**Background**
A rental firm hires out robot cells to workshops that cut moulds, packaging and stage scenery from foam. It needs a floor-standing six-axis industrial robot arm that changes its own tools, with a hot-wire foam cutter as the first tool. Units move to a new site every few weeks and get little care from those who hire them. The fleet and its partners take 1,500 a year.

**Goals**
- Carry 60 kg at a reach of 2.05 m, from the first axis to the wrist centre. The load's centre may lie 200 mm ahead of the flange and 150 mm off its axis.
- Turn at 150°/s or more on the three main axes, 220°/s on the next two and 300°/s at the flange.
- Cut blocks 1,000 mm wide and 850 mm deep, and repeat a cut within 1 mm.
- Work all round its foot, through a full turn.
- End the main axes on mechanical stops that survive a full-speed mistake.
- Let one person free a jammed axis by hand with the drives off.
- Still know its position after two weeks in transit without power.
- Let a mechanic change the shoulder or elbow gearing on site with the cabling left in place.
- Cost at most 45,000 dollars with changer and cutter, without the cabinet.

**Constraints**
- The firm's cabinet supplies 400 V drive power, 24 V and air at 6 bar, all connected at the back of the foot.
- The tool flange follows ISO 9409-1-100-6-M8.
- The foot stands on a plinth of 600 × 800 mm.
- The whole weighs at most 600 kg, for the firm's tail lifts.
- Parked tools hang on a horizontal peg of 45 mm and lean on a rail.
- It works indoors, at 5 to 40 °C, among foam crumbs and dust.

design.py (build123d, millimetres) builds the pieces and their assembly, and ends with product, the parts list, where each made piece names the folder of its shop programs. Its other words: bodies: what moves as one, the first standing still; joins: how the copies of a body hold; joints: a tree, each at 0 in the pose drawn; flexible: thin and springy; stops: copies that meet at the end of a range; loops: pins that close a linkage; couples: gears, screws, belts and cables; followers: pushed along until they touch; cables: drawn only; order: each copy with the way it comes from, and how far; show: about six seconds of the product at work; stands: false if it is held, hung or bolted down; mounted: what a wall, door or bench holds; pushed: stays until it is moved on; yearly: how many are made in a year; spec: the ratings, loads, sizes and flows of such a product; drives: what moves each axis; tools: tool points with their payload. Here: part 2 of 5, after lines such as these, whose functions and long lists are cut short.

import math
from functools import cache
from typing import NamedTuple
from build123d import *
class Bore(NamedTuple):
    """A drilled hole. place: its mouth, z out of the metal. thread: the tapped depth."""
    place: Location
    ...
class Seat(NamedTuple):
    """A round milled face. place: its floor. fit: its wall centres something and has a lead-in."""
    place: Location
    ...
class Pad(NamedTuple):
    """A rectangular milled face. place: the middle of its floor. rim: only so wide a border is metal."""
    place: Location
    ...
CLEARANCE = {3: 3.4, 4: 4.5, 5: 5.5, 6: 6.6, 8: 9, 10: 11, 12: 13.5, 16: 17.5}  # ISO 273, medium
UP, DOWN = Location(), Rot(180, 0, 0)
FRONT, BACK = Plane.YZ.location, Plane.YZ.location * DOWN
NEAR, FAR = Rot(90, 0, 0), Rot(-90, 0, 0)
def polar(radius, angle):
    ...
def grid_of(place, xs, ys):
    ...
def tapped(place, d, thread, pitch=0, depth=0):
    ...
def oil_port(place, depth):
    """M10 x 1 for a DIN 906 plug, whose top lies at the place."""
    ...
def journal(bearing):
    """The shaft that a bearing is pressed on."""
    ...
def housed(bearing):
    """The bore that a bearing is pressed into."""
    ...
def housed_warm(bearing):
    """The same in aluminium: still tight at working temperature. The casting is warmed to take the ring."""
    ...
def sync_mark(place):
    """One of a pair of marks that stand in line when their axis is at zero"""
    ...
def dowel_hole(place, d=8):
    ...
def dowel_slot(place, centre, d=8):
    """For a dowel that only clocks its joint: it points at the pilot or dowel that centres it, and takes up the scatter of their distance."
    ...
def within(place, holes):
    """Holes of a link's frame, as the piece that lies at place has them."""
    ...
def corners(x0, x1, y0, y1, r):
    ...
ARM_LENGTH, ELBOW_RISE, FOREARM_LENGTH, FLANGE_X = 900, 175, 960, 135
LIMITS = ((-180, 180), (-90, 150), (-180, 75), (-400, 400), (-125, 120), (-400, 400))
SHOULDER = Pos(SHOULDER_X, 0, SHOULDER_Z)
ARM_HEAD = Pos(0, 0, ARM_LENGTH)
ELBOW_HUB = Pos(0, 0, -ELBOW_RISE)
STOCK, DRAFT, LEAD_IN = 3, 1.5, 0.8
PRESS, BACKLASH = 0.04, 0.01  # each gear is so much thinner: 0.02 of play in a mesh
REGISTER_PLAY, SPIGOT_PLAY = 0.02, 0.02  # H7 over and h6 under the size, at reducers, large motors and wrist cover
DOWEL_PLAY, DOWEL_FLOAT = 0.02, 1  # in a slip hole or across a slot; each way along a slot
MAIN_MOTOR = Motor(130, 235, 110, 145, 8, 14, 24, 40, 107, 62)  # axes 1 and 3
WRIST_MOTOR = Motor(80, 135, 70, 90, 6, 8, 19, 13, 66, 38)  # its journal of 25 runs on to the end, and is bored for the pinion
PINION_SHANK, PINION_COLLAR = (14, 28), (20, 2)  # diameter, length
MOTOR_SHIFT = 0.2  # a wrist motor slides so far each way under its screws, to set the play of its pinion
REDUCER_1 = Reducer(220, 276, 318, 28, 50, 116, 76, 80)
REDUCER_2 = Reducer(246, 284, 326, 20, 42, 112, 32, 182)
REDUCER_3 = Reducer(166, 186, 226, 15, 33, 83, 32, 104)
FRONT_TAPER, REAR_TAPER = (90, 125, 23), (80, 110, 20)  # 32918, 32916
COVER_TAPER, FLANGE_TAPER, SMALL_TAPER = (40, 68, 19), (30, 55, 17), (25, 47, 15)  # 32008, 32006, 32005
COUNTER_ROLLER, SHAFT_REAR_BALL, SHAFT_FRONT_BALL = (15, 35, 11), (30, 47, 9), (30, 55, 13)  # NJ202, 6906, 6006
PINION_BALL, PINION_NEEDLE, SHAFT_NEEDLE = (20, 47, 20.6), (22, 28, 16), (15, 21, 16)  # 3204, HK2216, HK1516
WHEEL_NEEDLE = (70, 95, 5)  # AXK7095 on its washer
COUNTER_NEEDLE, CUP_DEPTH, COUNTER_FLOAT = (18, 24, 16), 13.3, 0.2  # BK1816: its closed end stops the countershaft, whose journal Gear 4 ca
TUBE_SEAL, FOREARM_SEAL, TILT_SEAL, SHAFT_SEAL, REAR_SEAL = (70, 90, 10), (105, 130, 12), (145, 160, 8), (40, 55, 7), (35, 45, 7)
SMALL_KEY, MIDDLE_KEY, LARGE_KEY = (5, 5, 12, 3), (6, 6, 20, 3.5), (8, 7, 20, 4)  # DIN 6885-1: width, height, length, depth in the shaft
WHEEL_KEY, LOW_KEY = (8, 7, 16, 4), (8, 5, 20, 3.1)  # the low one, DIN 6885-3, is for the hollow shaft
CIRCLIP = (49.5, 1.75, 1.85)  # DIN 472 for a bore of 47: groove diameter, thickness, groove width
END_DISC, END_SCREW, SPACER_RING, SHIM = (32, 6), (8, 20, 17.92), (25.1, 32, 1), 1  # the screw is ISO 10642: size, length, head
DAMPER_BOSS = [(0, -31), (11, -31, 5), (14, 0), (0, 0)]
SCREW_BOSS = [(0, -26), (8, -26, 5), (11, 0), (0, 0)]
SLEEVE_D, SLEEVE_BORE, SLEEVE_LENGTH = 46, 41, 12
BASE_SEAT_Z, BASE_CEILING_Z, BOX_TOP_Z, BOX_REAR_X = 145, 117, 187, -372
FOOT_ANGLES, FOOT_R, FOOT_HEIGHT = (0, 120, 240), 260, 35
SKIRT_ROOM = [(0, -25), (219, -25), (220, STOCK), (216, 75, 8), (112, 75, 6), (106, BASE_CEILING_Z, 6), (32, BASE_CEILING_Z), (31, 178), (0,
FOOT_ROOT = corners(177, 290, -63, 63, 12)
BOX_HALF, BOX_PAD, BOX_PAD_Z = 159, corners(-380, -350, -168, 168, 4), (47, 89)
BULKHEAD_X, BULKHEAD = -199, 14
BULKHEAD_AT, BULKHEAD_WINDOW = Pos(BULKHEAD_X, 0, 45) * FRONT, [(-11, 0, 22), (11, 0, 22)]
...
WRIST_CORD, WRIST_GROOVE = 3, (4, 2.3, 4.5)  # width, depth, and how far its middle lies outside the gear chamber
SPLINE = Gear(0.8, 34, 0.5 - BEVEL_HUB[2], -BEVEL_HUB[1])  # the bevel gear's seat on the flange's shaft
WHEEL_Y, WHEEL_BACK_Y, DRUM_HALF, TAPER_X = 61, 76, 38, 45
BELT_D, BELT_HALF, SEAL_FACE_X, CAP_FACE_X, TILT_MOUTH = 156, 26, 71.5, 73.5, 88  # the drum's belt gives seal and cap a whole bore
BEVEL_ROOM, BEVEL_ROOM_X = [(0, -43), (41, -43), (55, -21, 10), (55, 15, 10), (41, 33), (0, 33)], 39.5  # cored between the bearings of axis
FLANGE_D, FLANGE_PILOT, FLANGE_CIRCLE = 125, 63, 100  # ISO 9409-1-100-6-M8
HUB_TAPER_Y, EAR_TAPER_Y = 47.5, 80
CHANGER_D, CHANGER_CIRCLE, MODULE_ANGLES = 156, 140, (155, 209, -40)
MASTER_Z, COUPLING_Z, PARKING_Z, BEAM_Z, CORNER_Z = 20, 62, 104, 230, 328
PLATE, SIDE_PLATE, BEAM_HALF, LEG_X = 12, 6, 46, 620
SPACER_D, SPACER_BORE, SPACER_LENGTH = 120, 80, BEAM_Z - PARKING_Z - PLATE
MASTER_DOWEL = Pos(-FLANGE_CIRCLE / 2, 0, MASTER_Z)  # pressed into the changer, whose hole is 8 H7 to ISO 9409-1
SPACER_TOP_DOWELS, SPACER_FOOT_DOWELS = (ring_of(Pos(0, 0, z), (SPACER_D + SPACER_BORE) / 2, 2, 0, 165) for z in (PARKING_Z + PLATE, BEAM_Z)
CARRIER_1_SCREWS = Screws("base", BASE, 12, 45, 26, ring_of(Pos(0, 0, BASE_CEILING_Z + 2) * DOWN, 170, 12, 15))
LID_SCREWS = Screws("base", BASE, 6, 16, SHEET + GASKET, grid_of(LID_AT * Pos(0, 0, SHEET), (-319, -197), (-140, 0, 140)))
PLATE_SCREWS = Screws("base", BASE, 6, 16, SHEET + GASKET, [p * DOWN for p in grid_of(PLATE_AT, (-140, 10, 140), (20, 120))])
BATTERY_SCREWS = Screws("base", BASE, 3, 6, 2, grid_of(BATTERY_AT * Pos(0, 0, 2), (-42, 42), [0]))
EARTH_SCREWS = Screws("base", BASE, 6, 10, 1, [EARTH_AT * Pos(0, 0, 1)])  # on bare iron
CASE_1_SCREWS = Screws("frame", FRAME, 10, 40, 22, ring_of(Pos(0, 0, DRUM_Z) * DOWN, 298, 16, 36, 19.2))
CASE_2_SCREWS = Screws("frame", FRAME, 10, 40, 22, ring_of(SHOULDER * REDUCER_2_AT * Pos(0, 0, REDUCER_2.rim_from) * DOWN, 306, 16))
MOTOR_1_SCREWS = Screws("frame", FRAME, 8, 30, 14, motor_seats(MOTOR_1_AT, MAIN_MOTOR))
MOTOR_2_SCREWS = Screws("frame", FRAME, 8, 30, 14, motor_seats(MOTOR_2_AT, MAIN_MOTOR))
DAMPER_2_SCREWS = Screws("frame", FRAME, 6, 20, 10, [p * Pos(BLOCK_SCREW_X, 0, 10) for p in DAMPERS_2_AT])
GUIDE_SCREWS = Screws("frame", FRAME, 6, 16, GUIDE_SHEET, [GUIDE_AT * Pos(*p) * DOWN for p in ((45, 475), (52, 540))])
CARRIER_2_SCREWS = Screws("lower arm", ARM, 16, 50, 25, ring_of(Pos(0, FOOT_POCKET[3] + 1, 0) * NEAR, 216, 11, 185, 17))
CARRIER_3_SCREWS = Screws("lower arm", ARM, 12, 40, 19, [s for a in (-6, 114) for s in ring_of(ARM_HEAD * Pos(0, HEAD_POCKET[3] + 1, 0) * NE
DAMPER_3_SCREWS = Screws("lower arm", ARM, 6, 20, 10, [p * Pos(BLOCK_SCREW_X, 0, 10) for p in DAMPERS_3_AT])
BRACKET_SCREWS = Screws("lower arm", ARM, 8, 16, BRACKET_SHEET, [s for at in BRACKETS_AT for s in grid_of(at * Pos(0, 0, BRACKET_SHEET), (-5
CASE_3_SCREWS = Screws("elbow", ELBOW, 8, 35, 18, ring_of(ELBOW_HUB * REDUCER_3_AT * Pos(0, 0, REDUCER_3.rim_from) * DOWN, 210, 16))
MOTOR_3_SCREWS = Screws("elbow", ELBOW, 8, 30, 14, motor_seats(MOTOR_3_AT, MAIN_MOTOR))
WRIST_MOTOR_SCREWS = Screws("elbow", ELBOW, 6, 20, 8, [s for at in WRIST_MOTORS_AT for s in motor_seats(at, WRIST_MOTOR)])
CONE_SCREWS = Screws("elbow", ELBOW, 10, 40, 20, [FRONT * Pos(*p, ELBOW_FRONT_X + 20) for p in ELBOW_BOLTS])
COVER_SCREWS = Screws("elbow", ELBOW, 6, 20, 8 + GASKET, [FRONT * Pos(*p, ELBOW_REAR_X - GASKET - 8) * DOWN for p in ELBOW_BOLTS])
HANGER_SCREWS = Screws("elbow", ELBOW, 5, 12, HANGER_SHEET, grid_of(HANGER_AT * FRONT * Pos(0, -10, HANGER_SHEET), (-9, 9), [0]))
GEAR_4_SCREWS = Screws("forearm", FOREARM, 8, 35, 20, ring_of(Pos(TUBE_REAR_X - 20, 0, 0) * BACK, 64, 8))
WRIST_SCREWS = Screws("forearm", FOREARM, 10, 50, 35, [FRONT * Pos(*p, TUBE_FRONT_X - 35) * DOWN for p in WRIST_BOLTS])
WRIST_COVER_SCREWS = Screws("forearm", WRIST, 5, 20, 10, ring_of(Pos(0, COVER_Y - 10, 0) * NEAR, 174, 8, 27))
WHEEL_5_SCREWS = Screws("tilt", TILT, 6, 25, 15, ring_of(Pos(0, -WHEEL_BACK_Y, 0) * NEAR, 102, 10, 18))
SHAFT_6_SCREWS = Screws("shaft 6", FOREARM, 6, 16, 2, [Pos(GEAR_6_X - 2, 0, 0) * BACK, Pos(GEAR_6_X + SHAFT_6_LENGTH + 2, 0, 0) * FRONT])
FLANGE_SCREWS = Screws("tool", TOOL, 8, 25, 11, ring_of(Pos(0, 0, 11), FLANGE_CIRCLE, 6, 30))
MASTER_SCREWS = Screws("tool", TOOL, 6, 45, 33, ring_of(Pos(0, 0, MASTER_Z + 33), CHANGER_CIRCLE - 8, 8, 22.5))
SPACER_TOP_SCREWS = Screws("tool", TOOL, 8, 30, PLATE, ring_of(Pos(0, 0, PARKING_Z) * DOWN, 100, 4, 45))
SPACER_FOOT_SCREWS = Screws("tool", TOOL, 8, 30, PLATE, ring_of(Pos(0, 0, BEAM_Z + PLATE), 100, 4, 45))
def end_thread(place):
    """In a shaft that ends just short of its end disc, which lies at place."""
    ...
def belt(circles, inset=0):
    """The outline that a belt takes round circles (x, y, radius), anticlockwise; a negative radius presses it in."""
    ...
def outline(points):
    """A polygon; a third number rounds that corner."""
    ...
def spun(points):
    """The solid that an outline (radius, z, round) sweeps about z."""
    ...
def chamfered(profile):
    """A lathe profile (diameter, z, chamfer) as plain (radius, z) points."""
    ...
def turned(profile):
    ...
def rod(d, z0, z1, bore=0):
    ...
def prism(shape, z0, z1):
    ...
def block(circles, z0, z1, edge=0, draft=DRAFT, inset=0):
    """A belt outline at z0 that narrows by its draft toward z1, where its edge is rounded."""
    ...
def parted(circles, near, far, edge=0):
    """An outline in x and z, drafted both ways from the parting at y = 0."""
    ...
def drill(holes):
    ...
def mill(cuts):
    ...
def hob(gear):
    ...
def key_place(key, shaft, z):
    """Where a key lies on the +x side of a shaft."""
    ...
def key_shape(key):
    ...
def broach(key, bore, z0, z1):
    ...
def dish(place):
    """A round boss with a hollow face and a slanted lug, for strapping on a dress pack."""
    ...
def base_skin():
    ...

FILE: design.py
@cache
def base_room():
    with BuildPart() as room:
        revolve(Plane.XZ * outline(SKIRT_ROOM), Axis.Z)
        with PolarLocations(0, len(FOOT_ANGLES)):
            add(prism(belt(FOOT_ROOT), -30, 80), mode=Mode.SUBTRACT)
        add(prism(belt(corners(-240, BULKHEAD_X + BULKHEAD, -150, 150, 0)), -30, 80), mode=Mode.SUBTRACT)
        add(NEAR * prism(outline(BOX_ROOM), -147, 147))
        add(BULKHEAD_AT * prism(belt(BULKHEAD_WINDOW), -5, BULKHEAD + 5))
        add(block(corners(*BOX_MOUTH, 10), 165, 215))
        add(FRONT * prism(belt(corners(*REAR_MOUTH, 10)), -385, -350))
        add(prism(belt(corners(-400, BOX_REAR_X, -170, 170, 0)), STOCK, 150))
        add([prism(belt(corners(-400, -348, y, y + 11, 0)), STOCK, BOX_PAD_Z[0]) for y in (BOX_HALF, -BOX_HALF - 11)])
        add(EARTH_AT * spun([(0, -12), (11, -12), (9, 0, 1), (0, 0)]), mode=Mode.SUBTRACT)
    return room.part


BASE_CUTS = [
    *[Pad(Rot(0, 0, a) * Pos(233, 0) * DOWN, 124, 234, STOCK + 1) for a in FOOT_ANGLES],
    Seat(Pos(0, 0, BASE_SEAT_Z + 5), 252, STOCK, 50),
    Seat(Pos(0, 0, BASE_SEAT_Z), REDUCER_1.carrier + REGISTER_PLAY, 5, 50, fit=True),
    Seat(Pos(0, 0, BASE_SEAT_Z - TUBE_COLLAR[1]), TUBE_COLLAR[0] + 0.5, TUBE_COLLAR[1], 50),
    Seat(Pos(0, 0, BASE_SEAT_Z - TUBE_SPIGOT), TUBE_SEAL[0], TUBE_SPIGOT - TUBE_COLLAR[1], fit=True),
    Pad(Pos(-254, 0, BOX_TOP_Z), 164, 380, STOCK),
    *[Seat(Pos(*polar(FOOT_R, a), GUIDE_SLEEVE[1]) * DOWN, *GUIDE_SLEEVE, fit=True) for a in FOOT_ANGLES[1:]],
]
BASE_DRAINS = [Pos(*polar(165, a), 85) for a in (50, 90, 270, 310)]
BASE_HOLES = [
    *[Bore(p, 8, 12) for p in BASE_DRAINS],
    *[h for a in FOOT_ANGLES for p in [Pos(*polar(FOOT_R, a), FOOT_HEIGHT)] for h in (Bore(p, 40, 2, flat=True), Bore(p, 18.5, 40))],  # floor bolts M16
    *[tapped(Pos(*polar(201, a), 126), 10, 20) for a in (40, 80, 280, 320)],  # for added stops
    Bore(Pos(BULKHEAD_X, 0, STOP_AT.position.Z) * BACK, STOP_PIVOT[0], STOP_PIVOT[1] + 1, reamed=True),
    oil_port(DRAIN_PORT, 64), Bore(REDUCER_1_AT * DRAIN_AT, DRAIN_D, 12),
    *CARRIER_1_SCREWS.through(2), *LID_SCREWS.tapped(), *PLATE_SCREWS.tapped(20), *EARTH_SCREWS.tapped(),
]


def make_base():
    with BuildPart() as base:
        add(base_skin())
        add(base_room(), mode=Mode.SUBTRACT)
        mill(BASE_CUTS)
        drill(BASE_HOLES)
    return base.part


@cache
def frame_skin():
    with BuildPart() as foot:
        loft([Pos(0, 0, z) * belt(circles) for z, circles in WEB_FOOT])
        add(SHOULDER * NEAR * spun([(0, 0), (169, 0), (173, 150), (0, 150)]), mode=Mode.SUBTRACT)
    with BuildPart() as skin:
        revolve(Plane.XZ * outline(DRUM), Axis.Z)
        add([NEAR * block(WEB, 0, WEB_NEAR, 5), NEAR * block(WEB, 0, -WEB_FAR, 9)])
        add(foot.part)
        add(parted(MOTOR_SHELF, 72, 72, 8))
        add(parted(PIN_LUG, 18, 18, 4))
        add(parted(STOP_LUG, 22, 22, 4))
        back, half = BLOCK[0] / 2, BLOCK[1] / 2
        add(DAMPERS_2_AT[1] * block(corners(-back - 2, back + ABUTMENT + 3, -half - 3, half + 3, 8), 2 - WEB_NEAR, 1.5))
        add([p * block(corners(back - 2, back + ABUTMENT, -half, half, 6), -4, BLOCK[2], 3) for p in DAMPERS_2_AT])
        add([SHOULDER * NEAR * Rot(0, 0, a) * block(WEB_POCKET, -WEB_FAR - 1, -30, 6, 6) for a in WEB_POCKET_ANGLES], mode=Mode.SUBTRACT)
        add(SHOULDER * FAR * block(corners(-68, 68, -68, 68, 12), 40, MOTOR_2_Y + STOCK))
        add([s * spun([(0, -14), (13, -14), (12, STOCK - GUIDE_SHEET), (0, STOCK - GUIDE_SHEET)]) for s in GUIDE_SCREWS.seats])
        dish(DISH_AT)
    return skin.part


@cache
def frame_room():
    with BuildPart() as room:
        loft([Pos(0, 0, z) * belt(circles, 12) for z, circles in WEB_FOOT])
        add(prism(belt(corners(-100, 84, -150, -34, 0)), 317, 390), mode=Mode.INTERSECT)
        add(SHOULDER * NEAR * rod(368, 0, 150), mode=Mode.SUBTRACT)
        add(parted(WEB_SUMP, WEB_NEAR - 14, WEB_FAR - 13, 6) + parted(WEB_CORNER_ROOM, WEB_NEAR - 24, 24, 6))
        add([SHOULDER * NEAR * rod(REDUCER_2.rim + 14, 26, WEB_NEAR), *[p * Pos(BLOCK_SCREW_X, 0) * spun(DAMPER_BOSS) for p in DAMPERS_2_AT]], mode=Mode.SUBTRACT)
        revolve(Plane.XZ * outline(DRUM_ROOM), Axis.Z)
        add(Pos(MOTOR_1_X, 0) * spun([(0, 255), (44, 255, 6), (52, 320), (52, 365), (0, 365)]))
        add(NEAR * block(HARNESS_ROOM, 52, -82, draft=1))
        add(SHOULDER * FAR * spun(WEB_ROOM))
    return room.part


FRAME_CUTS = [
    Seat(Pos(0, 0, DRUM_Z) * DOWN, 344, STOCK, 306),
    Seat(REDUCER_1_AT * Pos(0, 0, REDUCER_1.rim_to) * DOWN, REDUCER_1.rim + 2, 22, 262),
    Seat(REDUCER_1_AT * Pos(0, 0, REDUCER_1.rim_to + 18) * DOWN, REDUCER_1.body + REGISTER_PLAY, 18, 246, fit=True),
    Seat(Pos(0, 0, ROOF_Z + 11) * DOWN, TUBE_SEAL[1], 11, fit=True),
    Pad(MOTOR_1_AT * DOWN, 152, 144, STOCK + 1),
    Seat(MOTOR_1_AT * Pos(0, 0, 7) * DOWN, MAIN_MOTOR.pilot, 7, 80, fit=True),
    Seat(SHOULDER * REDUCER_2_AT * Pos(0, 0, REDUCER_2.rim_to) * DOWN, REDUCER_2.rim + 10, 7, 270),
    Seat(SHOULDER * REDUCER_2_AT * Pos(0, 0, REDUCER_2.rim_to + 18) * DOWN, REDUCER_2.body + REGISTER_PLAY, 18, 254, fit=True),
    Pad(MOTOR_2_AT * DOWN, 142, 142, STOCK),
    Seat(MOTOR_2_AT * Pos(0, 0, 7) * DOWN, MAIN_MOTOR.pilot, 7, 80, fit=True),
    *[Seat(s * Pos(0, 0, -GUIDE_SHEET), 28, STOCK) for s in GUIDE_SCREWS.seats],
    *[Pad(p * Pos(-2, 0), BLOCK[0] + 4, BLOCK[1] + 10, BLOCK[2] + 1, corner=4.5) for p in DAMPERS_2_AT],
]
PIN_THREAD = tapped(PIN_AT, 8, 15)
FRAME_HOLES = [
    *[oil_port(p, depth) for p, depth in zip(FRAME_PORTS, (16, 16, 36, 36))],
    sync_mark(SHOULDER * Pos(176.5, 12 - WEB_NEAR, 0) * FRONT),
    Bore(PIN_AT * Pos(0, 0, 3), 16, 3, flat=True), PIN_THREAD,
    *CASE_1_SCREWS.tapped(), *CASE_2_SCREWS.tapped(), *MOTOR_1_SCREWS.tapped(), *MOTOR_2_SCREWS.tapped(),
    *DAMPER_2_SCREWS.tapped(), *GUIDE_SCREWS.tapped(),
]


def make_frame():
    with BuildPart() as frame:
        add(frame_skin())
        add(frame_room(), mode=Mode.SUBTRACT)
        mill(FRAME_CUTS)
        drill(FRAME_HOLES)
    return frame.part


def on_arm(z):
    """The place on the lower arm's outer face at that height."""
    return Pos(0, ARM_CREST_Y + ARM_SWEEP, ARM_CREST_Z) * Rot(math.degrees(math.asin((ARM_CREST_Z - z) / ARM_SWEEP)), 0, 0) * Pos(0, -ARM_SWEEP, 0) * NEAR


EQUIPMENT_AT = grid_of(on_arm(HOLES_Z), (-20, 20), [0])


def horseshoe(inner, outer, straight, floor):
    """A drafted pocket round the lower half of a joint, open toward -y. One that crosses the parting is cored, and narrows outward."""
    flare = 3 if floor < ARM_PARTING else -2.2
    groove = outline([(inner, floor, 4), (outer, floor, 4), (outer + flare, -250), (inner - flare, -250)])
    with BuildPart() as pocket:
        revolve(groove, Axis.Y, 180)
        for turn in (0, 180):
            extrude(Rot(0, turn, 0) * groove, straight + 4, dir=(0, 0, 1))
        split(bisect_by=Plane((0, floor, straight), z_dir=(0, flare / 100, 1)), keep=Keep.BOTTOM)
    return pocket.part


@cache
def lower_arm_skin():
    with BuildSketch() as section:
        with Locations((0, ARM_CROWN)):
            Circle(ARM_CROWN)
        Rectangle(320, 240, mode=Mode.INTERSECT)
    with BuildPart() as crown:
        loft([on_arm(z) * FAR * section.sketch for z in range(-200, 1100, 320)])
    with BuildPart() as outer:
        add(NEAR * block(ARM_OUTLINE, -ARM_PARTING, 250))
        add(crown.part, mode=Mode.INTERSECT)
        fillet(outer.faces().sort_by(SortBy.AREA)[-2:].sort_by(Axis.Y)[0].edges(), 7)
    with BuildPart() as inner:
        add(NEAR * block(ARM_OUTLINE, -ARM_PARTING, 100))
        add(FRONT * prism(outline(ARM_FLANK), -150, 150), mode=Mode.INTERSECT)
        fillet([e for e in inner.edges() if e.bounding_box().min.Y > ARM_PARTING + 1 and e.bounding_box().size.Z > 1], 7)
    with BuildPart() as head_pocket:
        add(ARM_HEAD * Rot(0, 180, 0) * horseshoe(*HEAD_POCKET))
        add(ARM_HEAD * NEAR * block(corners(-15, 15, 20, 120, 4), 180, 260), mode=Mode.SUBTRACT)
    with BuildPart() as skin:
        add([outer.part, inner.part])
        add(head_pocket.part, mode=Mode.SUBTRACT)
        for at, reducer in ((REDUCER_2_AT, REDUCER_2), (ARM_HEAD * REDUCER_3_AT, REDUCER_3)):
            r = reducer.carrier / 2
            add(at * spun([(0, -4), (r + 10, -4), (r + 8, 5 + STOCK), (0, 5 + STOCK)]))
            add(at * spun([(0, -8), (r - 38, -8, 3), (r - 35, 9), (0, 9)]), mode=Mode.SUBTRACT)
        add(ARM_LUG_AT * block(corners(*[s * ARM_LUG / 2 for s in (-1, 1, -1, 1)], 5), -3, ARM_LUG_HEIGHT, 3))  # meets the frame's dampers
        add(ARM_HEAD * Pos(0, DAMPER_3_Y, 0) * NEAR * block(DAMPER_RIB, 1, -BLOCK_3[2], 3))
        add(on_arm(PANEL_Z) * block(corners(-30, 30, -104, 104, 10), -5, 3, 2, 12))
        add(on_arm(PAD_Z + 16) * block(corners(-42, 42, -34, 34, 9), -5, 4, 2, 12))
        add(on_arm(PAD_Z) * block(corners(-21, 21, -12, 12, 5), 2, 10, 0, 12))
        add(on_arm(PAD_Z + 28) * block([(0, -3, 9), (14, 8, 5), (-14, 8, 5)], 5, -2, 0, 15), mode=Mode.SUBTRACT)
        add(on_arm(OVAL_Z) * block([(-26, 0, 19), (26, 0, 19)], -4, 5, 2, 12))
        dish(on_arm(DISH_Z))
        add([Pos(0, ARM_PARTING, 0) * half for half in parted(FLANK_PAD, 24, 24, 3)])
        add([at * block(corners(-BRACKET_FOOT - 2, 2, -BRACKET_WIDTH / 2 - 2, BRACKET_WIDTH / 2 + 2, 6), -18, 2) for at in BRACKETS_AT])
    return skin.part


@cache
def lower_arm_room():
    with BuildPart() as room:
        loft([Pos(0, 0, z) * belt(corners(-half, half, y0, y1, 10)) for z, half, y0, y1 in ARM_ROOM], ruled=True)
        add(NEAR * block([(-48, -16, 28), (0, -26, 32), (48, -16, 28), (48, 30, 28), (-48, 30, 28)], 126, 190, 6))
        add(ARM_HEAD * Pos(0, CARRIER_3_Y, 0) * NEAR * block(DAMPER_WALL, 0, 22, 5), mode=Mode.SUBTRACT)  # a thicker wall under the dampers' rib
        add([w * spun([(0, -depth), (21, -depth), (20, 28), (0, 28)]) for w, depth in zip(ARM_WINDOWS + CORE_HOLES, (16, 16, 16, 28))])
        add([h.place * spun(SCREW_BOSS) for h in BRACKET_SCREWS.tapped()], mode=Mode.SUBTRACT)
        add(ARM_LUG_AT * block(corners(-60, 60, -28, 28, 12), 0, -18, 5), mode=Mode.SUBTRACT)  # a thicker wall under the lug
        add(horseshoe(*FOOT_POCKET))
        add([p * spun(SCREW_BOSS) for p in EQUIPMENT_AT], mode=Mode.SUBTRACT)
    return room.part


def sleeve_holes(place):
    return [Bore(place * Pos(0, 0, 9), 50, 9, flat=True), Bore(place, SLEEVE_D, 14, flat=True)]


LOWER_ARM_CUTS = [cut for at, d in ((REDUCER_2_AT, REDUCER_2.carrier), (ARM_HEAD * REDUCER_3_AT, REDUCER_3.carrier))
                  for cut in (Seat(at * Pos(0, 0, 5), d + 24, STOCK, d - 78), Seat(at, d + REGISTER_PLAY, 5, d - 78, fit=True))]
LOWER_ARM_CUTS += [*[Pad(at * Pos(-BRACKET_FOOT / 2, 0), BRACKET_FOOT + 8, BRACKET_WIDTH + 8, STOCK, corner=6.5) for at in BRACKETS_AT],
                   *[Seat(p * Pos(0, 0, -13), SMALL_TAPER[1], 13, 20, fit=True) for p in CORE_HOLES],
                   *[Pad(p * Pos(-2, 0), BLOCK_3[0] + 4, BLOCK_3[1] + 14, BLOCK_3[2] + 1, corner=6.5) for p in DAMPERS_3_AT]]
LOWER_ARM_HOLES = [
    oil_port(ARM_PORTS[0], 82), oil_port(ARM_PORTS[1], 60),
    *[tapped(p, 8, 16) for p in EQUIPMENT_AT],
    *[tapped(on_arm(PAD_Z) * Pos(x, 0, 10), 6, 10) for x in (-8, 8)],
    *[h for w in ARM_WINDOWS for h in sleeve_holes(w)],
    *CARRIER_2_SCREWS.through(2), *CARRIER_3_SCREWS.through(2), *DAMPER_3_SCREWS.tapped(), *BRACKET_SCREWS.tapped(),
    sync_mark(Pos(141.5, ARM_FOOT_Y - 12, 0) * FRONT), sync_mark(ARM_HEAD * Pos(-103, ARM_PARTING - 4, 0) * BACK),
]


def make_lower_arm():
    with BuildPart() as arm:
        add(lower_arm_skin())
        add(lower_arm_room(), mode=Mode.SUBTRACT)
        mill(LOWER_ARM_CUTS)
        drill(LOWER_ARM_HOLES)
    return arm.part


def elbow_opening(wall, bosses):
    with BuildSketch() as opening:
        add(belt(ELBOW_SECTION, wall))
        with Locations(*bosses):
            Circle(12, mode=Mode.SUBTRACT)
        offset(amount=-3)
        offset(amount=3)
    return opening.sketch

@cache
def elbow_housing_skin():
    with BuildPart() as skin:
        loft([FRONT * Pos(swell / 2, swell, x) * belt(ELBOW_SECTION, -swell) for x, swell in ((ELBOW_REAR_X - STOCK, 0), (24, ELBOW_SWELL), (ELBOW_FRONT_X + STOCK, 0))])
        add(ELBOW_HUB * FAR * spun(HUB))
        add(ELBOW_HUB * FAR * block(corners(-67, 67, -74, 67, 12), 8, MOTOR_3_Y + STOCK))
        add([half for gusset in GUSSETS for half in parted(gusset, 84, 12, 5)] + parted(GUSSET_TOE, 22, 10, 4))
        add(NEAR * block(STOP_HORN, 0, 156, 3, 1))
        add(NEAR * block(STOP_HORN_POCKET, 157, 141, 3, 5), mode=Mode.SUBTRACT)
    return skin.part


@cache
def elbow_housing_room():
    with BuildPart() as room:
        add(FRONT * prism(elbow_opening(ELBOW_WALL, ELBOW_BOLTS), ELBOW_REAR_X - 30, WALL_REAR_X - STOCK))
        add(FRONT * prism(elbow_opening(ELBOW_WALL, ELBOW_BOLTS + ELBOW_DOWELS), WALL_FRONT_X, ELBOW_FRONT_X + 30))
        add([FRONT * prism(belt([(y, z, 10), (y + 4, z + 24, 10)]), WALL_FRONT_X, ELBOW_FRONT_X + STOCK) for y, z in USER_DUCTS], mode=Mode.SUBTRACT)
        add(ELBOW_HUB * FAR * spun(HUB_HUMP), mode=Mode.SUBTRACT)
        add([at * rod(WRIST_MOTOR.pilot - 2 * STOCK, -5, 25) for at in WRIST_MOTORS_AT])
        add([ELBOW_HUB * FAR * spun(HUB_ROOM), NEAR * block(HUB_SUMP, 2, 72, 6)])
        add([h.place * spun([(0, -30), (9, -30, 4), (11, 0), (0, 0)]) for h in MOTOR_3_SCREWS.tapped()], mode=Mode.SUBTRACT)
    return room.part


ELBOW_HOUSING_CUTS = [
    Pad(FRONT * Pos(12, 22, ELBOW_FRONT_X), 320, 284, STOCK, 70),
    *[Seat(at * Pos(0, 0, -STOCK - 1), WRIST_MOTOR.pilot + 2 * MOTOR_SHIFT, WALL_FRONT_X - WALL_REAR_X + STOCK + 1, 26, fit=True) for at in WRIST_MOTORS_AT],
    Seat(COUNTER_AT * Pos(0, 0, COUNTER_X), housed_warm(COUNTER_ROLLER), COUNTER_ROLLER[2], fit=True),
    Seat(COUNTER_AT * Pos(0, 0, COUNTER_X - 2), 28, 2),
    Pad(FRONT * Pos(12, 28, ELBOW_REAR_X) * DOWN, 320, 273, STOCK, 70),
    Seat(ELBOW_HUB * Pos(0, HUB_Y, 0) * NEAR, 2 * HUB_R, STOCK, 172),
    Seat(ELBOW_HUB * Pos(0, HUB_Y + 17, 0) * NEAR, REDUCER_3.body + REGISTER_PLAY, 17, 140, fit=True),
    Pad(ELBOW_HUB * Pos(0, MOTOR_3_Y, -3) * FAR, 140, 138, STOCK),
    Seat(MOTOR_3_AT * Pos(0, 0, 7) * DOWN, MAIN_MOTOR.pilot, 7, 66, fit=True),
    Seat(COUNTER_AT * Pos(0, 0, COUNTER_WHEEL_X - STOCK), COUNTER_WHEEL.tip + 5, ELBOW_FRONT_X - COUNTER_WHEEL_X + STOCK, 88),
]
WRIST_MOTOR_PADS = [Pad(at * DOWN, 96, 96, STOCK + 1, corner=31.5) for at in WRIST_MOTORS_AT]
ELBOW_HOUSING_HOLES = [
    *sleeve_holes(ELBOW_WINDOW),
    *[Bore(FRONT * Pos(*p, ELBOW_FRONT_X), 9.5, ELBOW_FRONT_X - WALL_REAR_X + 2 * STOCK) for p in USER_DUCTS],
    Bore(FRONT * Pos(0, 0, WALL_FRONT_X), 14, 5),  # clears the screw of shaft 6
    *[oil_port(p, 28) for p in ELBOW_PORTS], sync_mark(ELBOW_HUB * Pos(3 - HUB_R, HUB_Y + 6, 0) * BACK),
    *[Bore(FRONT * Pos(*p, ELBOW_FRONT_X), 8, 13, reamed=True) for p in ELBOW_DOWELS],
    *CASE_3_SCREWS.tapped(), *MOTOR_3_SCREWS.tapped(), *[h._replace(depth=WALL_DRILL) for h in WRIST_MOTOR_SCREWS.tapped()], *CONE_SCREWS.tapped(), *COVER_SCREWS.tapped(),
]


def make_elbow_housing():
    with BuildPart() as housing:
        add(elbow_housing_skin())
        add(elbow_housing_room(), mode=Mode.SUBTRACT)
        mill(ELBOW_HOUSING_CUTS + WRIST_MOTOR_PADS)
        drill(ELBOW_HOUSING_HOLES)
    return housing.part


COVER_AT = FRONT * Pos(0, 0, ELBOW_REAR_X - GASKET)


def scoops(radius, top, floor):
    """Room for the heads of the screws round the elbow, open outward."""
    return [block([(y, z, radius), (1.2 * y - 2, 1.2 * z - 5, radius + 2)], top, floor, draft=2) for y, z in ELBOW_BOLTS]


def cover_dome(inset):
    with BuildPart() as dome:
        add(block(ELBOW_SECTION, STOCK, -120, draft=4, inset=inset))
        split(bisect_by=Plane(Pos(0, 0, inset - COVER_DEPTH) * Rot(0, -COVER_SLANT, 0)))
        fillet(dome.faces().sort_by(SortBy.AREA)[-2:].sort_by(Axis.Z)[0].edges(), COVER_EDGE - inset)
    return dome.part


@cache
def elbow_cover_room():
    with BuildPart() as room:
        add(cover_dome(COVER_WALL))
        add(scoops(17.5, -120, 5), mode=Mode.SUBTRACT)
    return room.part


@cache
def elbow_cover_skin():
    with BuildPart() as skin:
        add(cover_dome(0))
        add(scoops(13, -120, -8), mode=Mode.SUBTRACT)
    return skin.part


ELBOW_COVER_HOLES = within(COVER_AT, COVER_SCREWS.through())


def make_elbow_cover():
    with BuildPart() as cover:
        add(elbow_cover_skin())
        add(elbow_cover_room(), mode=Mode.SUBTRACT)
        split(bisect_by=Plane.XY, keep=Keep.BOTTOM)
        drill(ELBOW_COVER_HOLES)
    return cover.part


@cache
def bearing_cone_skin():
    """Its z is the elbow's x."""
    with BuildPart() as skin:
        add(block(ELBOW_SECTION, ELBOW_FRONT_X - STOCK, 204, 34, 2))
        revolve(Plane.XZ * outline(CONE), Axis.Z)
        loft([Pos(0, 0, x) * belt(corners(-half, half, under, -70, 8)) for x, half, under in KEEL], ruled=True)
        add([block([(y, z, 17), (0.6 * y, 0.6 * z, 12)], 170, USER_X + STOCK, draft=2) for y, z in USER_DUCTS])
        add(FRONT.inverse() * COUNTER_AT * spun([(0, 195), (30, 195), (28, 214, 6), (0, 214)]))
        add(scoops(13, 250, ELBOW_FRONT_X + 22), mode=Mode.SUBTRACT)
    return skin.part


def bearing_cone_room():
    with BuildPart() as room:
        revolve(Plane.XZ * outline(CONE_ROOM), Axis.Z)
        add([block(pocket, ELBOW_FRONT_X - STOCK, 188, 6, 2) for pocket in CONE_POCKETS])
    return room.part


# What the lathe takes away from each end
CONE_REAR_CUT = [(0, ELBOW_FRONT_X - STOCK), (410, ELBOW_FRONT_X - STOCK), (410, ELBOW_FRONT_X), (REAR_TAPER[1] + 2, ELBOW_FRONT_X), (REAR_TAPER[1] + 2, 190), (housed_warm(REAR_TAPER), 191),
                 (housed_warm(REAR_TAPER), REAR_TAPER_X + REAR_TAPER[2]), (100, REAR_TAPER_X + REAR_TAPER[2]), (100, 226), (0, 226)]
CONE_FRONT_CUT = [(0, CONE_END_X + STOCK), (170, CONE_END_X + STOCK), (170, CONE_END_X), (FOREARM_SEAL[1], CONE_END_X, 1), (FOREARM_SEAL[1], 332), (housed_warm(FRONT_TAPER), 332, 0.5),
                  (housed_warm(FRONT_TAPER), FRONT_TAPER_X), (114, FRONT_TAPER_X), (114, 294), (0, 294)]
CONE_DOWELS = [Pos(*p, ELBOW_FRONT_X) * DOWN for p in ELBOW_DOWELS]  # the one by the countershaft centres the cone
BEARING_CONE_CUTS = [
    Seat(FRONT.inverse() * COUNTER_AT * Pos(0, 0, COUNTER_CUP_X) * DOWN, 42, COUNTER_CUP_X - ELBOW_FRONT_X),
    Seat(FRONT.inverse() * COUNTER_AT * Pos(0, 0, COUNTER_CUP_X + COUNTER_NEEDLE[2]) * DOWN, housed_warm(COUNTER_NEEDLE), COUNTER_NEEDLE[2], fit=True),
    Pad(Pos(0, -115, KEEL_X), 60, 32, STOCK),
]
BEARING_CONE_SLOTS = [dowel_slot(CONE_DOWELS[1], CONE_DOWELS[0])]
BEARING_CONE_HOLES = [
    *[h for p in USER_DUCTS for h in (Bore(Pos(*p, USER_X + STOCK), 32, STOCK, flat=True), tapped(Pos(*p, USER_X), 16, 13, 1.5), Bore(Pos(*p, ELBOW_FRONT_X) * DOWN, 9.5, 60))],
    dowel_hole(CONE_DOWELS[0]),
    *within(FRONT, CONE_SCREWS.through(2) + HANGER_SCREWS.tapped() + [oil_port(p, 26) for p in CONE_PORTS]),
    *within(FRONT, [tapped(CONE_CLAMP, 6, 10), sync_mark(Pos(CONE_END_X - 5, 82.5, 0) * FAR)]),
]


def make_bearing_cone():
    with BuildPart() as cone:
        add(bearing_cone_skin())
        add([bearing_cone_room(), turned(CONE_REAR_CUT), turned(CONE_FRONT_CUT)], mode=Mode.SUBTRACT)
        mill(BEARING_CONE_CUTS + BEARING_CONE_SLOTS)
        drill(BEARING_CONE_HOLES)
    return cone.part


def forearm_tube_skin():
    """Its z is the forearm's x."""
    with BuildPart() as skin:
        revolve(Plane.XZ * outline(TUBE), Axis.Z)
        add(NEAR * prism(outline(TUBE_ENDS), -110, 110), mode=Mode.INTERSECT)
    return skin.part


@cache
def forearm_tube_room():
    with BuildPart() as room:
        revolve(Plane.XZ * outline(TUBE_ROOM), Axis.Z)
        add(block(GEAR_CHAMBER, 830, TUBE_FLOOR_X, 4, 0))
    return room.part


# Lathe profiles (diameter, z, chamfer), each from the end inward
TUBE_SPINDLE = [(60, TUBE_REAR_X), (journal(REAR_TAPER), TUBE_REAR_X, 1), (journal(REAR_TAPER), 290), (journal(FRONT_TAPER), 303),
                (journal(FRONT_TAPER), 328), (FOREARM_SEAL[0], 328, 1), (FOREARM_SEAL[0], 348), (162, 348)]
TUBE_REAR_BORE = [(60, TUBE_REAR_X), (housed(SHAFT_REAR_BALL), TUBE_REAR_X, 0.5), (housed(SHAFT_REAR_BALL), 201), (REAR_SEAL[1], 201, 0.3), (REAR_SEAL[1], REAR_SEAL_X), (41, REAR_SEAL_X), (41, 213), (36, 213)]
TUBE_FRONT_BORE = [(58, TUBE_FLOOR_X + 0.5), (housed(SHAFT_FRONT_BALL), TUBE_FLOOR_X - 1), (housed(SHAFT_FRONT_BALL), TUBE_BEARING_X), (48, TUBE_BEARING_X), (48, 714), (40, 714)]
SCREW_POCKETS = [Pad(Pos(*p, TUBE_FRONT_X - WRIST_SCREWS.grip - 24) * side * Pos(0, 0, -9), 30, 48, 44, corner=6.5) for p, side in zip(WRIST_BOLTS, (FAR, FAR, BACK, FRONT))]
FOREARM_TUBE_HOLES = [*within(FRONT, GEAR_4_SCREWS.tapped() + WRIST_SCREWS.through() + [sync_mark(Pos(CONE_END_X + 8, 77.5, 0) * FAR)]), *[Bore(Pos(*p, TUBE_FRONT_X), 8, 13, reamed=True) for p in WRIST_DOWELS]]


def make_forearm_tube():
    with BuildPart() as tube:
        add(forearm_tube_skin())
        add(forearm_tube_room(), mode=Mode.SUBTRACT)
        add(turned([*TUBE_REAR_BORE[:0:-1], *TUBE_SPINDLE[1:], (162, 180), (36, 180)]), mode=Mode.SUBTRACT)
        add([turned([*TUBE_FRONT_BORE, (40, TUBE_FLOOR_X + 0.5)]), rod(210, TUBE_FRONT_X, 800)], mode=Mode.SUBTRACT)
        mill(SCREW_POCKETS)
        drill(FOREARM_TUBE_HOLES)
    return tube.part


@cache
def wrist_fork_skin():
    with BuildPart() as skin:
        add(FRONT * spun([(0, FORK_REAR_X - STOCK), (FORK_R, FORK_REAR_X - STOCK), (FORK_R, -80, 200), (84, -10), (0, -10)]))
        add(FAR * spun(FORK_EAR))
        add(NEAR * block([(0, 0, 90), WRIST_COVER[1]], 0, STOCK - COVER_Y, inset=-3))
    return skin.part


@cache
def wrist_fork_room():
    with BuildPart() as room:
        add(FAR * spun(FORK_ROOM))
        add(NEAR * prism(outline(FORK_SLOT), -SLOT_HALF, SLOT_HALF))
        for limit, side in zip(LIMITS[4], (-1, 1)):
            loft([Rot(0, limit, 0) * FRONT * Pos(0, 0, x) * belt([(0, 0, r), (0, side * 90, r + 8)]) for x, r in FLANGE_SCOOP], ruled=True)
        add(FRONT * block(GEAR_CHAMBER, -200, FORK_FLOOR_X - STOCK, 0, 0))
        add([FRONT * block(sump, FORK_FLOOR_X - 5, x, 6) for sump, x in ((FORK_SUMP, -100), ([(0, -30, 18), (0, 20, 17)], -90))])
        add([at * spun([(0, FORK_FLOOR_X - 5), (20, FORK_FLOOR_X - 5), (13, NEEDLE_X - STOCK, 4), (0, NEEDLE_X - STOCK)]) for at in PINIONS_AT])
    return room.part


WRIST_FORK_CUTS = [
    Seat(Pos(FORK_REAR_X, 0, 0) * BACK, 2 * FORK_R + 8, STOCK, 90),
    *[Seat(at * Pos(0, 0, x1) * DOWN, d, x1 - x0, fit=fit) for at in PINIONS_AT for x0, x1, d, fit in (
        (FORK_FLOOR_X - STOCK, FORK_FLOOR_X, 60, False), (FORK_FLOOR_X, PINION_BALL_X + PINION_BALL[2], housed_warm(PINION_BALL), True),
        (PINION_BALL_X + PINION_BALL[2], NEEDLE_X, 38, False), (NEEDLE_X, NEEDLE_X + PINION_NEEDLE[2], housed_warm(PINION_NEEDLE), True))],
    Pad(Pos(-11, COVER_Y, 0) * NEAR, 220, 200, FORK_R + COVER_Y, 64),
    Seat(Pos(0, -DRUM_HALF, 0) * NEAR, COVER_BORE, -COVER_Y - DRUM_HALF, 122, fit=True),  # the mandrel for the near seal stops on its floor
    Seat(Pos(0, DRUM_HALF - 1, 0) * NEAR, TILT_SEAL[1], 2 * DRUM_HALF - 1, 120, fit=True),
    Seat(Pos(0, EAR_Y, 0) * FAR, 74, STOCK, 28),
    Seat(Pos(0, EAR_TAPER_Y, 0) * FAR, housed_warm(SMALL_TAPER), EAR_Y - EAR_TAPER_Y, fit=True),
    Seat(Pos(0, EAR_TAPER_Y - 8, 0) * FAR, 41, 8),
]
WHEEL_NEEDLE_SEAT = Seat(Pos(0, WHEEL_BACK_Y, 0) * NEAR, WHEEL_NEEDLE[1] + 0.2, STOCK, 30)
CIRCLIP_GROOVES = [Seat(at * Pos(0, 0, PINION_BALL_X) * DOWN, CIRCLIP[0], CIRCLIP[2]) for at in PINIONS_AT]
WRIST_GROOVE_AT = FRONT * Pos(0, 0, FORK_REAR_X + WRIST_GROOVE[1])
FORK_DOWELS = [FRONT * Pos(*p, FORK_REAR_X) * DOWN for p in WRIST_DOWELS]
WRIST_FORK_SLOTS = [dowel_slot(FORK_DOWELS[1], FORK_DOWELS[0])]
WRIST_FORK_HOLES = [
    *[Bore(at * Pos(0, 0, NEEDLE_X + PINION_NEEDLE[2]) * DOWN, 24, 44) for at in PINIONS_AT],
    dowel_hole(FORK_DOWELS[0]),
    oil_port(FORK_PORT, 44), tapped(FORK_CLAMP, 6, 10), sync_mark(Pos(0, SLOT_HALF + 6, 95)),
    *[h._replace(depth=depth) for h, depth in zip(within(Pos(FOREARM_LENGTH, 0, 0), WRIST_SCREWS.tapped()), (34, 34, 26, 26))], *WRIST_COVER_SCREWS.tapped(),
]


def wrist_groove(side=0):
    """The middle of the O-ring's groove, or one of its sides. It runs between the gear chamber and the screws."""
    return belt(GEAR_CHAMBER, -WRIST_GROOVE[2] - side * WRIST_GROOVE[0] / 2)


def make_wrist_fork():
    with BuildPart() as fork:
        add(wrist_fork_skin())
        add(wrist_fork_room(), mode=Mode.SUBTRACT)
        mill([*WRIST_FORK_CUTS, WHEEL_NEEDLE_SEAT, *CIRCLIP_GROOVES, *WRIST_FORK_SLOTS])
        add(WRIST_GROOVE_AT * prism(wrist_groove(1) - wrist_groove(-1), -WRIST_GROOVE[1], 0), mode=Mode.SUBTRACT)
        drill(WRIST_FORK_HOLES)
    return fork.part


WRIST_COVER_AT = Pos(0, COVER_Y, 0) * FAR
COVER_BLANK = [(0, -1), (84, -1), (83, 10), (23, 10), (22, 30), (0, 30)]
COVER_HOLLOWS = [[(27, 11), (28.5, -12, 5), (74, -12, 5), (75.5, 11)], [(0, -10), (12, -10, 5), (14, 31), (0, 31)]]
COVER_SPIGOT = (COVER_BORE - SPIGOT_PLAY, -COVER_Y - WHEEL_BACK_Y - SHIM)  # diameter, height
COVER_PROFILE = [(0, 27), (journal(COVER_TAPER), 27, 1), (journal(COVER_TAPER), COVER_SPIGOT[1]), (*COVER_SPIGOT, 0.5), (COVER_SPIGOT[0], 0), (250, 0)]
WRIST_COVER_HOLES = within(WRIST_COVER_AT, WRIST_COVER_SCREWS.through())


@cache
def wrist_cover_skin():
    with BuildPart() as skin:
        add(block(WRIST_COVER, STOCK, -WRIST_COVER_HEIGHT, 9, 2))
        revolve(Plane.XZ * outline(COVER_BLANK), Axis.Z)
        add(Pos(0, 0, -WRIST_COVER_HEIGHT) * spun([(0, 2), (10, 2), (18, 0), (0, 0)]), mode=Mode.SUBTRACT)
        for x, y, floor in (h.place.position for h in WRIST_COVER_HOLES):
            add(block([(x, y, 7), (1.15 * x, 1.15 * y, 9)], -WRIST_COVER_HEIGHT - 1, floor, draft=4), mode=Mode.SUBTRACT)  # screw scoop
    return skin.part


def make_wrist_cover():
    with BuildPart() as cover:
        add(wrist_cover_skin())
        add([*map(spun, COVER_HOLLOWS), turned([*COVER_PROFILE, (250, 35), (0, 35)])], mode=Mode.SUBTRACT)
        drill(WRIST_COVER_HOLES)
    return cover.part


# ---------------------------------------------------------------- turned pieces and gears: profiles are (diameter, z, chamfer)

def sleeve(bore, *outside):
    """A profile with one bore right through, led in at both ends."""
    return [(bore, outside[0][1], 0.5), *outside, (bore, outside[-1][1], 0.5)]


def rim(gear):
    return [(gear.tip, gear.z0, 0.5), (gear.tip, gear.z1, 0.5)]


def motor_pinion(gear, neck=0):
    """Its shank is pressed into the motor's shaft as far as the collar."""
    shank, collar, end = PINION_SHANK[0] + PRESS / 2, gear.tip if neck else PINION_COLLAR[0], WRIST_MOTOR.reach
    stem = [(collar, end + PINION_COLLAR[1]), (neck, end + PINION_COLLAR[1]), (neck, gear.z0), (gear.tip, gear.z0)] if neck else [(collar, gear.z0), rim(gear)[0]]
    return [(0, end - PINION_SHANK[1]), (shank, end - PINION_SHANK[1], 0.8), (shank, end), (collar, end), *stem, rim(gear)[1], (0, gear.z1)]


def driven_spur(x):
    return sleeve(PINION_BALL[0], *rim(SPUR), (32, SPUR.z1), (32, PINION_BALL_X - x, 2))


CABLE_TUBE = [(TUBE_BORE, 6), (TUBE_BORE + 1.5, 2), (TUBE_BORE + 5, 0), (TUBE_SEAL[0] + 2 * PRESS, 0, 1), *[(d, TUBE_SPIGOT - TUBE_COLLAR[1]) for d in (TUBE_SEAL[0] + 2 * PRESS, TUBE_COLLAR[0])],
              (TUBE_COLLAR[0], TUBE_SPIGOT), (TUBE_SEAL[0], TUBE_SPIGOT), (TUBE_SEAL[0], TUBE_LENGTH, 1.5), (TUBE_BORE, TUBE_LENGTH, 0.5)]
CALIBRATION_PIN = [(0, -12), (8, -12, 0.8), (8, 0), (14, 0, 0.5), (14, 28, 2), (0, 28)]
PIN_RELIEF = (6.2, -2.65, 0)
PINION_1_BLANK = [(MAIN_MOTOR.shaft, 0, 0.5), (40, 0, 0.5), (40, PINION_1.z0), *rim(PINION_1), (32, PINION_1.z1, 0.5), (32, 32), (MAIN_MOTOR.shaft, 32)]
PINION_4_BLANK, PINION_5_BLANK, PINION_6_BLANK = motor_pinion(PINION_4, 11.2), motor_pinion(PINION_5), motor_pinion(PINION_6)
MOTOR_PINION_HOLES = [Bore(Pos(PINION_SHANK[0] / 2 + 0.5, 0, CROSS_PIN[2]) * FRONT, CROSS_PIN[0], PINION_SHANK[0] + 2)]
COUNTER_SEAT, COUNTER_HUB, COUNTER_WHEEL_Z = 18, 34, COUNTER_WHEEL_X - COUNTER_X
COUNTER_LENGTH = COUNTER_CUP_X + CUP_DEPTH - COUNTER_FLOAT - COUNTER_X
COUNTER_KEY_Z = COUNTER_WHEEL_Z + MIDDLE_KEY[2] / 2 + 1
# The seat is as thick as the teeth's roots, so the hob needs no neck, and the wheel's hub stiffens it up to the teeth
COUNTERSHAFT = [(0, 0), (journal(COUNTER_ROLLER), 0, 0.5), (journal(COUNTER_ROLLER), COUNTER_ROLLER[2]), (17.5, COUNTER_ROLLER[2]), (17.5, COUNTER_WHEEL_Z - 2), (COUNTER_SEAT + PRESS, COUNTER_WHEEL_Z),
                (COUNTER_SEAT + PRESS, COUNTER_PINION.z0), *rim(COUNTER_PINION), (COUNTER_NEEDLE[0], COUNTER_PINION.z1), (COUNTER_NEEDLE[0], COUNTER_LENGTH, 0.8), (0, COUNTER_LENGTH)]
COUNTER_WHEEL_BLANK = sleeve(COUNTER_SEAT, *rim(COUNTER_WHEEL), (COUNTER_HUB, COUNTER_WHEEL.z1), (COUNTER_HUB, COUNTER_PINION.z0 - COUNTER_WHEEL_Z, 1))
GEAR_4_SEAT = TUBE_REAR_X - GEAR_4_X
GEAR_4_BLANK = [*[(d, GEAR_4_SEAT - GEAR_4_SCREWS.grip) for d in (43, 150)], (156, 0), *rim(GEAR_4), (92, GEAR_4.z1), (92, GEAR_4_SEAT + 3, 0.5),
                (REAR_TAPER[0] + 0.08, GEAR_4_SEAT + 3, 0.5), (REAR_TAPER[0] + 0.08, GEAR_4_SEAT), (43, GEAR_4_SEAT)]
SHAFT_5_HUB = journal(SHAFT_REAR_BALL) - PRESS
GEAR_5_BLANK = sleeve(SHAFT_5_HUB, *rim(GEAR_5), (41, GEAR_5.z1), (41, 43), (36, 47), (36, TUBE_REAR_X - GEAR_5_X))
GEAR_6_BLANK = sleeve(15, *rim(GEAR_6))
DRIVING_SPUR_5_BLANK = sleeve(SHAFT_5_HUB, *rim(SPUR), (SHAFT_SEAL[0], SPUR.z1), (SHAFT_SEAL[0], 38, 1.5))
DRIVING_SPUR_6_BLANK = sleeve(15, *rim(SPUR))
DRIVEN_SPUR_5_BLANK, DRIVEN_SPUR_6_BLANK = driven_spur(SPUR_5_X), driven_spur(SPUR_6_X)
# Over the needle cups the shaft is eased, so that the gears' press fit does not close them
SHAFT_5_END = [(18, 16), (housed(SHAFT_NEEDLE), 16), (housed(SHAFT_NEEDLE), 0, 0.5), (SHAFT_5_HUB - 0.02, 0, 0.8), (SHAFT_5_HUB - 0.02, 16), (journal(SHAFT_REAR_BALL), 17)]
SHAFT_5 = [*SHAFT_5_END, (journal(SHAFT_REAR_BALL), 58), (REAR_SEAL[0], 58), (REAR_SEAL[0], TUBE_BEARING_X - GEAR_5_X, 0.8),
           (journal(SHAFT_REAR_BALL), TUBE_BEARING_X - GEAR_5_X), *[(d, SHAFT_5_LENGTH - z, *c) for d, z, *c in SHAFT_5_END[::-1]]]
TILT_HOUSING = [(TILT_MOUTH, -WHEEL_Y, 0.8), (116, -WHEEL_Y, 1), (116, -DRUM_HALF), (TILT_SEAL[0], -DRUM_HALF, 1.5), (TILT_SEAL[0], -BELT_HALF), (BELT_D, -BELT_HALF, 0.5),
                (BELT_D, BELT_HALF, 0.5), (TILT_SEAL[0], BELT_HALF), (TILT_SEAL[0], DRUM_HALF, 1.5), (90, DRUM_HALF), (77, 47), (77, WHEEL_Y - 0.5, 1),
                (housed(SMALL_TAPER), WHEEL_Y - 0.5, 0.8), (housed(SMALL_TAPER), HUB_TAPER_Y), (41, HUB_TAPER_Y), (41, 44.5), (57, 44.5), (73, 38.5), (TILT_MOUTH, 29.5)]
TILT_HOUSING_CUTS = [cut for way, bearing, shoulder, face in ((FRONT, FLANGE_TAPER, 48, SEAL_FACE_X), (BACK, SMALL_TAPER, 41, CAP_FACE_X)) for cut in (
    Seat(way * Pos(0, 0, face), bearing[1] + 12, BELT_D / 2 - face + 0.5), Seat(way * Pos(0, 0, TAPER_X), housed(bearing), face - TAPER_X, fit=True), Seat(way * Pos(0, 0, 32), shoulder, TAPER_X - 32))]
TILT_HOUSING_HOLES = within(FAR, WHEEL_5_SCREWS.tapped())
TILT_MARKS = within(FAR, [sync_mark(Pos(0, BELT_HALF - 5, BELT_D / 2)), sync_mark(Rot(0, 52, 0) * Pos(0, 0, BELT_D / 2))])  # axes 5 and 6
SPINDLE_END = Pos(0, 0, -TAPER_X - SMALL_TAPER[2]) * DOWN
TOOL_FLANGE = [(0, -59.5), (journal(SMALL_TAPER), -59.5, 1), (journal(SMALL_TAPER), SPLINE.z0), rim(SPLINE)[0], (SPLINE.tip, SPLINE.z1), (25.1, SPLINE.z1), (25.1, -2), (SPLINE.tip, -2),
               (SPLINE.tip, TAPER_X), (journal(FLANGE_TAPER), TAPER_X + 1.5), (journal(FLANGE_TAPER), 62), (SHAFT_SEAL[0], 62, 1), (SHAFT_SEAL[0], 74),
               (52, 80), (52, 100), (FLANGE_D, 120), (FLANGE_D, FLANGE_X, 1), (FLANGE_PILOT, FLANGE_X, 0.8), (FLANGE_PILOT, FLANGE_X - 8), (0, FLANGE_X - 8)]
FLANGE_THREADS = [tapped(Pos(*polar(FLANGE_CIRCLE / 2, a), FLANGE_X), d, 19, depth=27) for d, angles in ((8, range(30, 360, 60)), (10, (60, 120, 240, 300))) for a in angles]
FLANGE_DOWEL, FLANGE_MARK = Bore(Pos(FLANGE_CIRCLE / 2, 0, FLANGE_X), 8, 12.5), sync_mark(Pos(-FLANGE_D / 2, 0, FLANGE_X - 10) * BACK)
TOOL_FLANGE_HOLES = [*FLANGE_THREADS, FLANGE_DOWEL, FLANGE_MARK, end_thread(SPINDLE_END)]
ADAPTER = [(0, -6), (FLANGE_PILOT - 0.04, -6, 0.8), (FLANGE_PILOT - 0.04, 0), (CHANGER_D, 0, 1), (CHANGER_D, MASTER_Z, 1), (FLANGE_PILOT, MASTER_Z, 0.8), (FLANGE_PILOT, MASTER_Z - 6), (0, MASTER_Z - 6)]

ADAPTER_HOLES = [*FLANGE_SCREWS.through(9), *MASTER_SCREWS.tapped(), Bore(Pos(FLANGE_CIRCLE / 2, 0) * DOWN, 8.02, 13, reamed=True)]
ADAPTER_SLOTS = [dowel_slot(MASTER_DOWEL, UP)]
BOW_SPACER = sleeve(SPACER_BORE, (SPACER_D, 0, 1), (SPACER_D, SPACER_LENGTH, 1))
BOW_SPACER_AT = Pos(0, 0, PARKING_Z + PLATE)
BOW_SPACER_HOLES = within(BOW_SPACER_AT, SPACER_TOP_SCREWS.tapped() + SPACER_FOOT_SCREWS.tapped() + [dowel_hole(p * DOWN) for p in SPACER_TOP_DOWELS] + [dowel_hole(p) for p in SPACER_FOOT_DOWELS])


def keyed_gear(blank, gear, key=SMALL_KEY):
    with BuildPart() as wheel:
        revolve(Plane.XZ * outline(chamfered(blank)), Axis.Z)
        broach(key, blank[0][0], 0, max(p[1] for p in blank))
        hob(gear)
    return wheel.part


def pinned_pinion(blank, gear):
    with BuildPart() as pinion:
        revolve(Plane.XZ * outline(chamfered(blank)), Axis.Z)
        drill(MOTOR_PINION_HOLES)
        hob(gear)
    return pinion.part


def make_cable_tube():
    with BuildPart() as tube:
        revolve(Plane.XZ * outline(chamfered(CABLE_TUBE)), Axis.Z)
    return tube.part


PIN_HOLES = [Bore(Pos(0, 7, 8) * FAR, 3, 16)]  # for a tommy bar


def make_calibration_pin():
    with BuildPart() as pin:
        revolve(Plane.XZ * outline(chamfered(CALIBRATION_PIN)), Axis.Z)
        add(rod(10, *PIN_RELIEF[1:], PIN_RELIEF[0]), mode=Mode.SUBTRACT)
        drill(PIN_HOLES)
    return pin.part


def make_pinion_1():
    return keyed_gear(PINION_1_BLANK, PINION_1, LARGE_KEY)


def make_pinion_4():
    return pinned_pinion(PINION_4_BLANK, PINION_4)


def make_pinion_5():
    return pinned_pinion(PINION_5_BLANK, PINION_5)


def make_pinion_6():
    return pinned_pinion(PINION_6_BLANK, PINION_6)


def make_countershaft():
    with BuildPart() as shaft:
        revolve(Plane.XZ * outline(chamfered(COUNTERSHAFT)), Axis.Z)
        add(key_place(MIDDLE_KEY, COUNTER_SEAT, COUNTER_KEY_Z) * key_shape(MIDDLE_KEY), mode=Mode.SUBTRACT)
        hob(COUNTER_PINION)
    return shaft.part


def make_counter_wheel():
    return keyed_gear(COUNTER_WHEEL_BLANK, COUNTER_WHEEL, MIDDLE_KEY)


def make_gear_4():
    with BuildPart() as wheel:
        revolve(Plane.XZ * outline(chamfered(GEAR_4_BLANK)), Axis.Z)
        drill(GEAR_4_HOLES)
        hob(GEAR_4)
    return wheel.part


GEAR_4_HOLES = within(FRONT * Pos(0, 0, GEAR_4_X), GEAR_4_SCREWS.through())


def make_gear_5():
    return keyed_gear(GEAR_5_BLANK, GEAR_5, LOW_KEY)


def make_gear_6():
    return keyed_gear(GEAR_6_BLANK, GEAR_6)


def make_driving_spur_5():
    return keyed_gear(DRIVING_SPUR_5_BLANK, SPUR, LOW_KEY)


def make_driving_spur_6():
    return keyed_gear(DRIVING_SPUR_6_BLANK, SPUR)


def make_driven_spur_5():
    return keyed_gear(DRIVEN_SPUR_5_BLANK, DRIVEN_SPUR, MIDDLE_KEY)


def make_driven_spur_6():
    return keyed_gear(DRIVEN_SPUR_6_BLANK, DRIVEN_SPUR, MIDDLE_KEY)


def make_shaft_5():
    with BuildPart() as shaft:
        revolve(Plane.XZ * outline(chamfered(SHAFT_5)), Axis.Z)
        add([key_place(LOW_KEY, SHAFT_REAR_BALL[0], z) * key_shape(LOW_KEY) for z in SHAFT_5_KEYS], mode=Mode.SUBTRACT)
    return shaft.part


SHAFT_6_HOLES = within(FRONT * Pos(0, 0, GEAR_6_X), SHAFT_6_SCREWS.tapped())


def make_shaft_6():
    with BuildPart() as shaft:
        with BuildSketch():
            Circle(SHAFT_NEEDLE[0] / 2)
        extrude(amount=SHAFT_6_LENGTH)
        add([key_place(SMALL_KEY, 15, z) * key_shape(SMALL_KEY) for z in SHAFT_6_KEYS], mode=Mode.SUBTRACT)
        drill(SHAFT_6_HOLES)
    return shaft.part


def bevel_room():
    with BuildPart() as room:
        revolve(Plane.XZ * outline(BEVEL_ROOM), Axis.Z)
        Box(2 * BEVEL_ROOM_X, BELT_D, BELT_D, mode=Mode.INTERSECT)
    return room.part


def make_tilt_housing():
    with BuildPart() as housing:
        revolve(Plane.XZ * outline(chamfered(TILT_HOUSING)), Axis.Z)
        add(bevel_room(), mode=Mode.SUBTRACT)
        mill(TILT_HOUSING_CUTS)
        drill(TILT_HOUSING_HOLES + TILT_MARKS)
    return housing.part


def make_tool_flange():
    with BuildPart() as flange:
        revolve(Plane.XZ * outline(chamfered(TOOL_FLANGE)), Axis.Z)
        hob(SPLINE)
        drill(TOOL_FLANGE_HOLES)
    return flange.part


def make_changer_adapter():
    with BuildPart() as adapter:
        revolve(Plane.XZ * outline(chamfered(ADAPTER)), Axis.Z)
        mill(ADAPTER_SLOTS)
        drill(ADAPTER_HOLES)
    return adapter.part


def make_bow_spacer():
    with BuildPart() as spacer:
        revolve(Plane.XZ * outline(chamfered(BOW_SPACER)), Axis.Z)
        drill(BOW_SPACER_HOLES)
    return spacer.part


# ---------------------------------------------------------------- sheet and plate: the cut blank, then its drilled holes

def pierce(place, *sets):
    """Clearance holes in a blank that lies at place, for those screws of the sets that stand over it."""
    for screws in sets:
        with Locations(*[tuple((place.inverse() * s).position)[:2] for s in screws.seats]):
            Circle(CLEARANCE[screws.d] / 2, mode=Mode.SUBTRACT)


def plate(blank, thickness, holes=(), slots=()):
    with BuildPart() as piece:
        extrude(blank, thickness, dir=(0, 0, 1))
        mill(slots)
        if holes:
            drill(holes)
    return piece.part


def first_half(holes):
    return holes[:len(holes) // 2]


def slip_hole(pair, side=UP, d=8):
    """Reamed through a plate, to slide over the first of two dowels."""
    return [Bore(pair[0] * side, d + DOWEL_PLAY, PLATE + 2, reamed=True)]


def slip_slot(pair, side=UP, d=8):
    """Milled through a plate, to slide over the second."""
    return [dowel_slot(pair[1] * side, pair[0], d)]


def near(place, holes, reach):
    return [h for h in within(place, holes) if h.place.position.length < reach]


LID_HOLES = [tapped(Pos(h.place.position) * DOWN, 3, SHEET + 1) for h in within(LID_AT, [Bore(p * Pos(0, 0, -STANDOFF), 3, 0) for p in STANDOFFS_AT] + BATTERY_SCREWS.tapped())]
LID_HOLES += [sync_mark(Pos(PIN_AT.position.X, 0, SHEET))]  # under the calibration pin
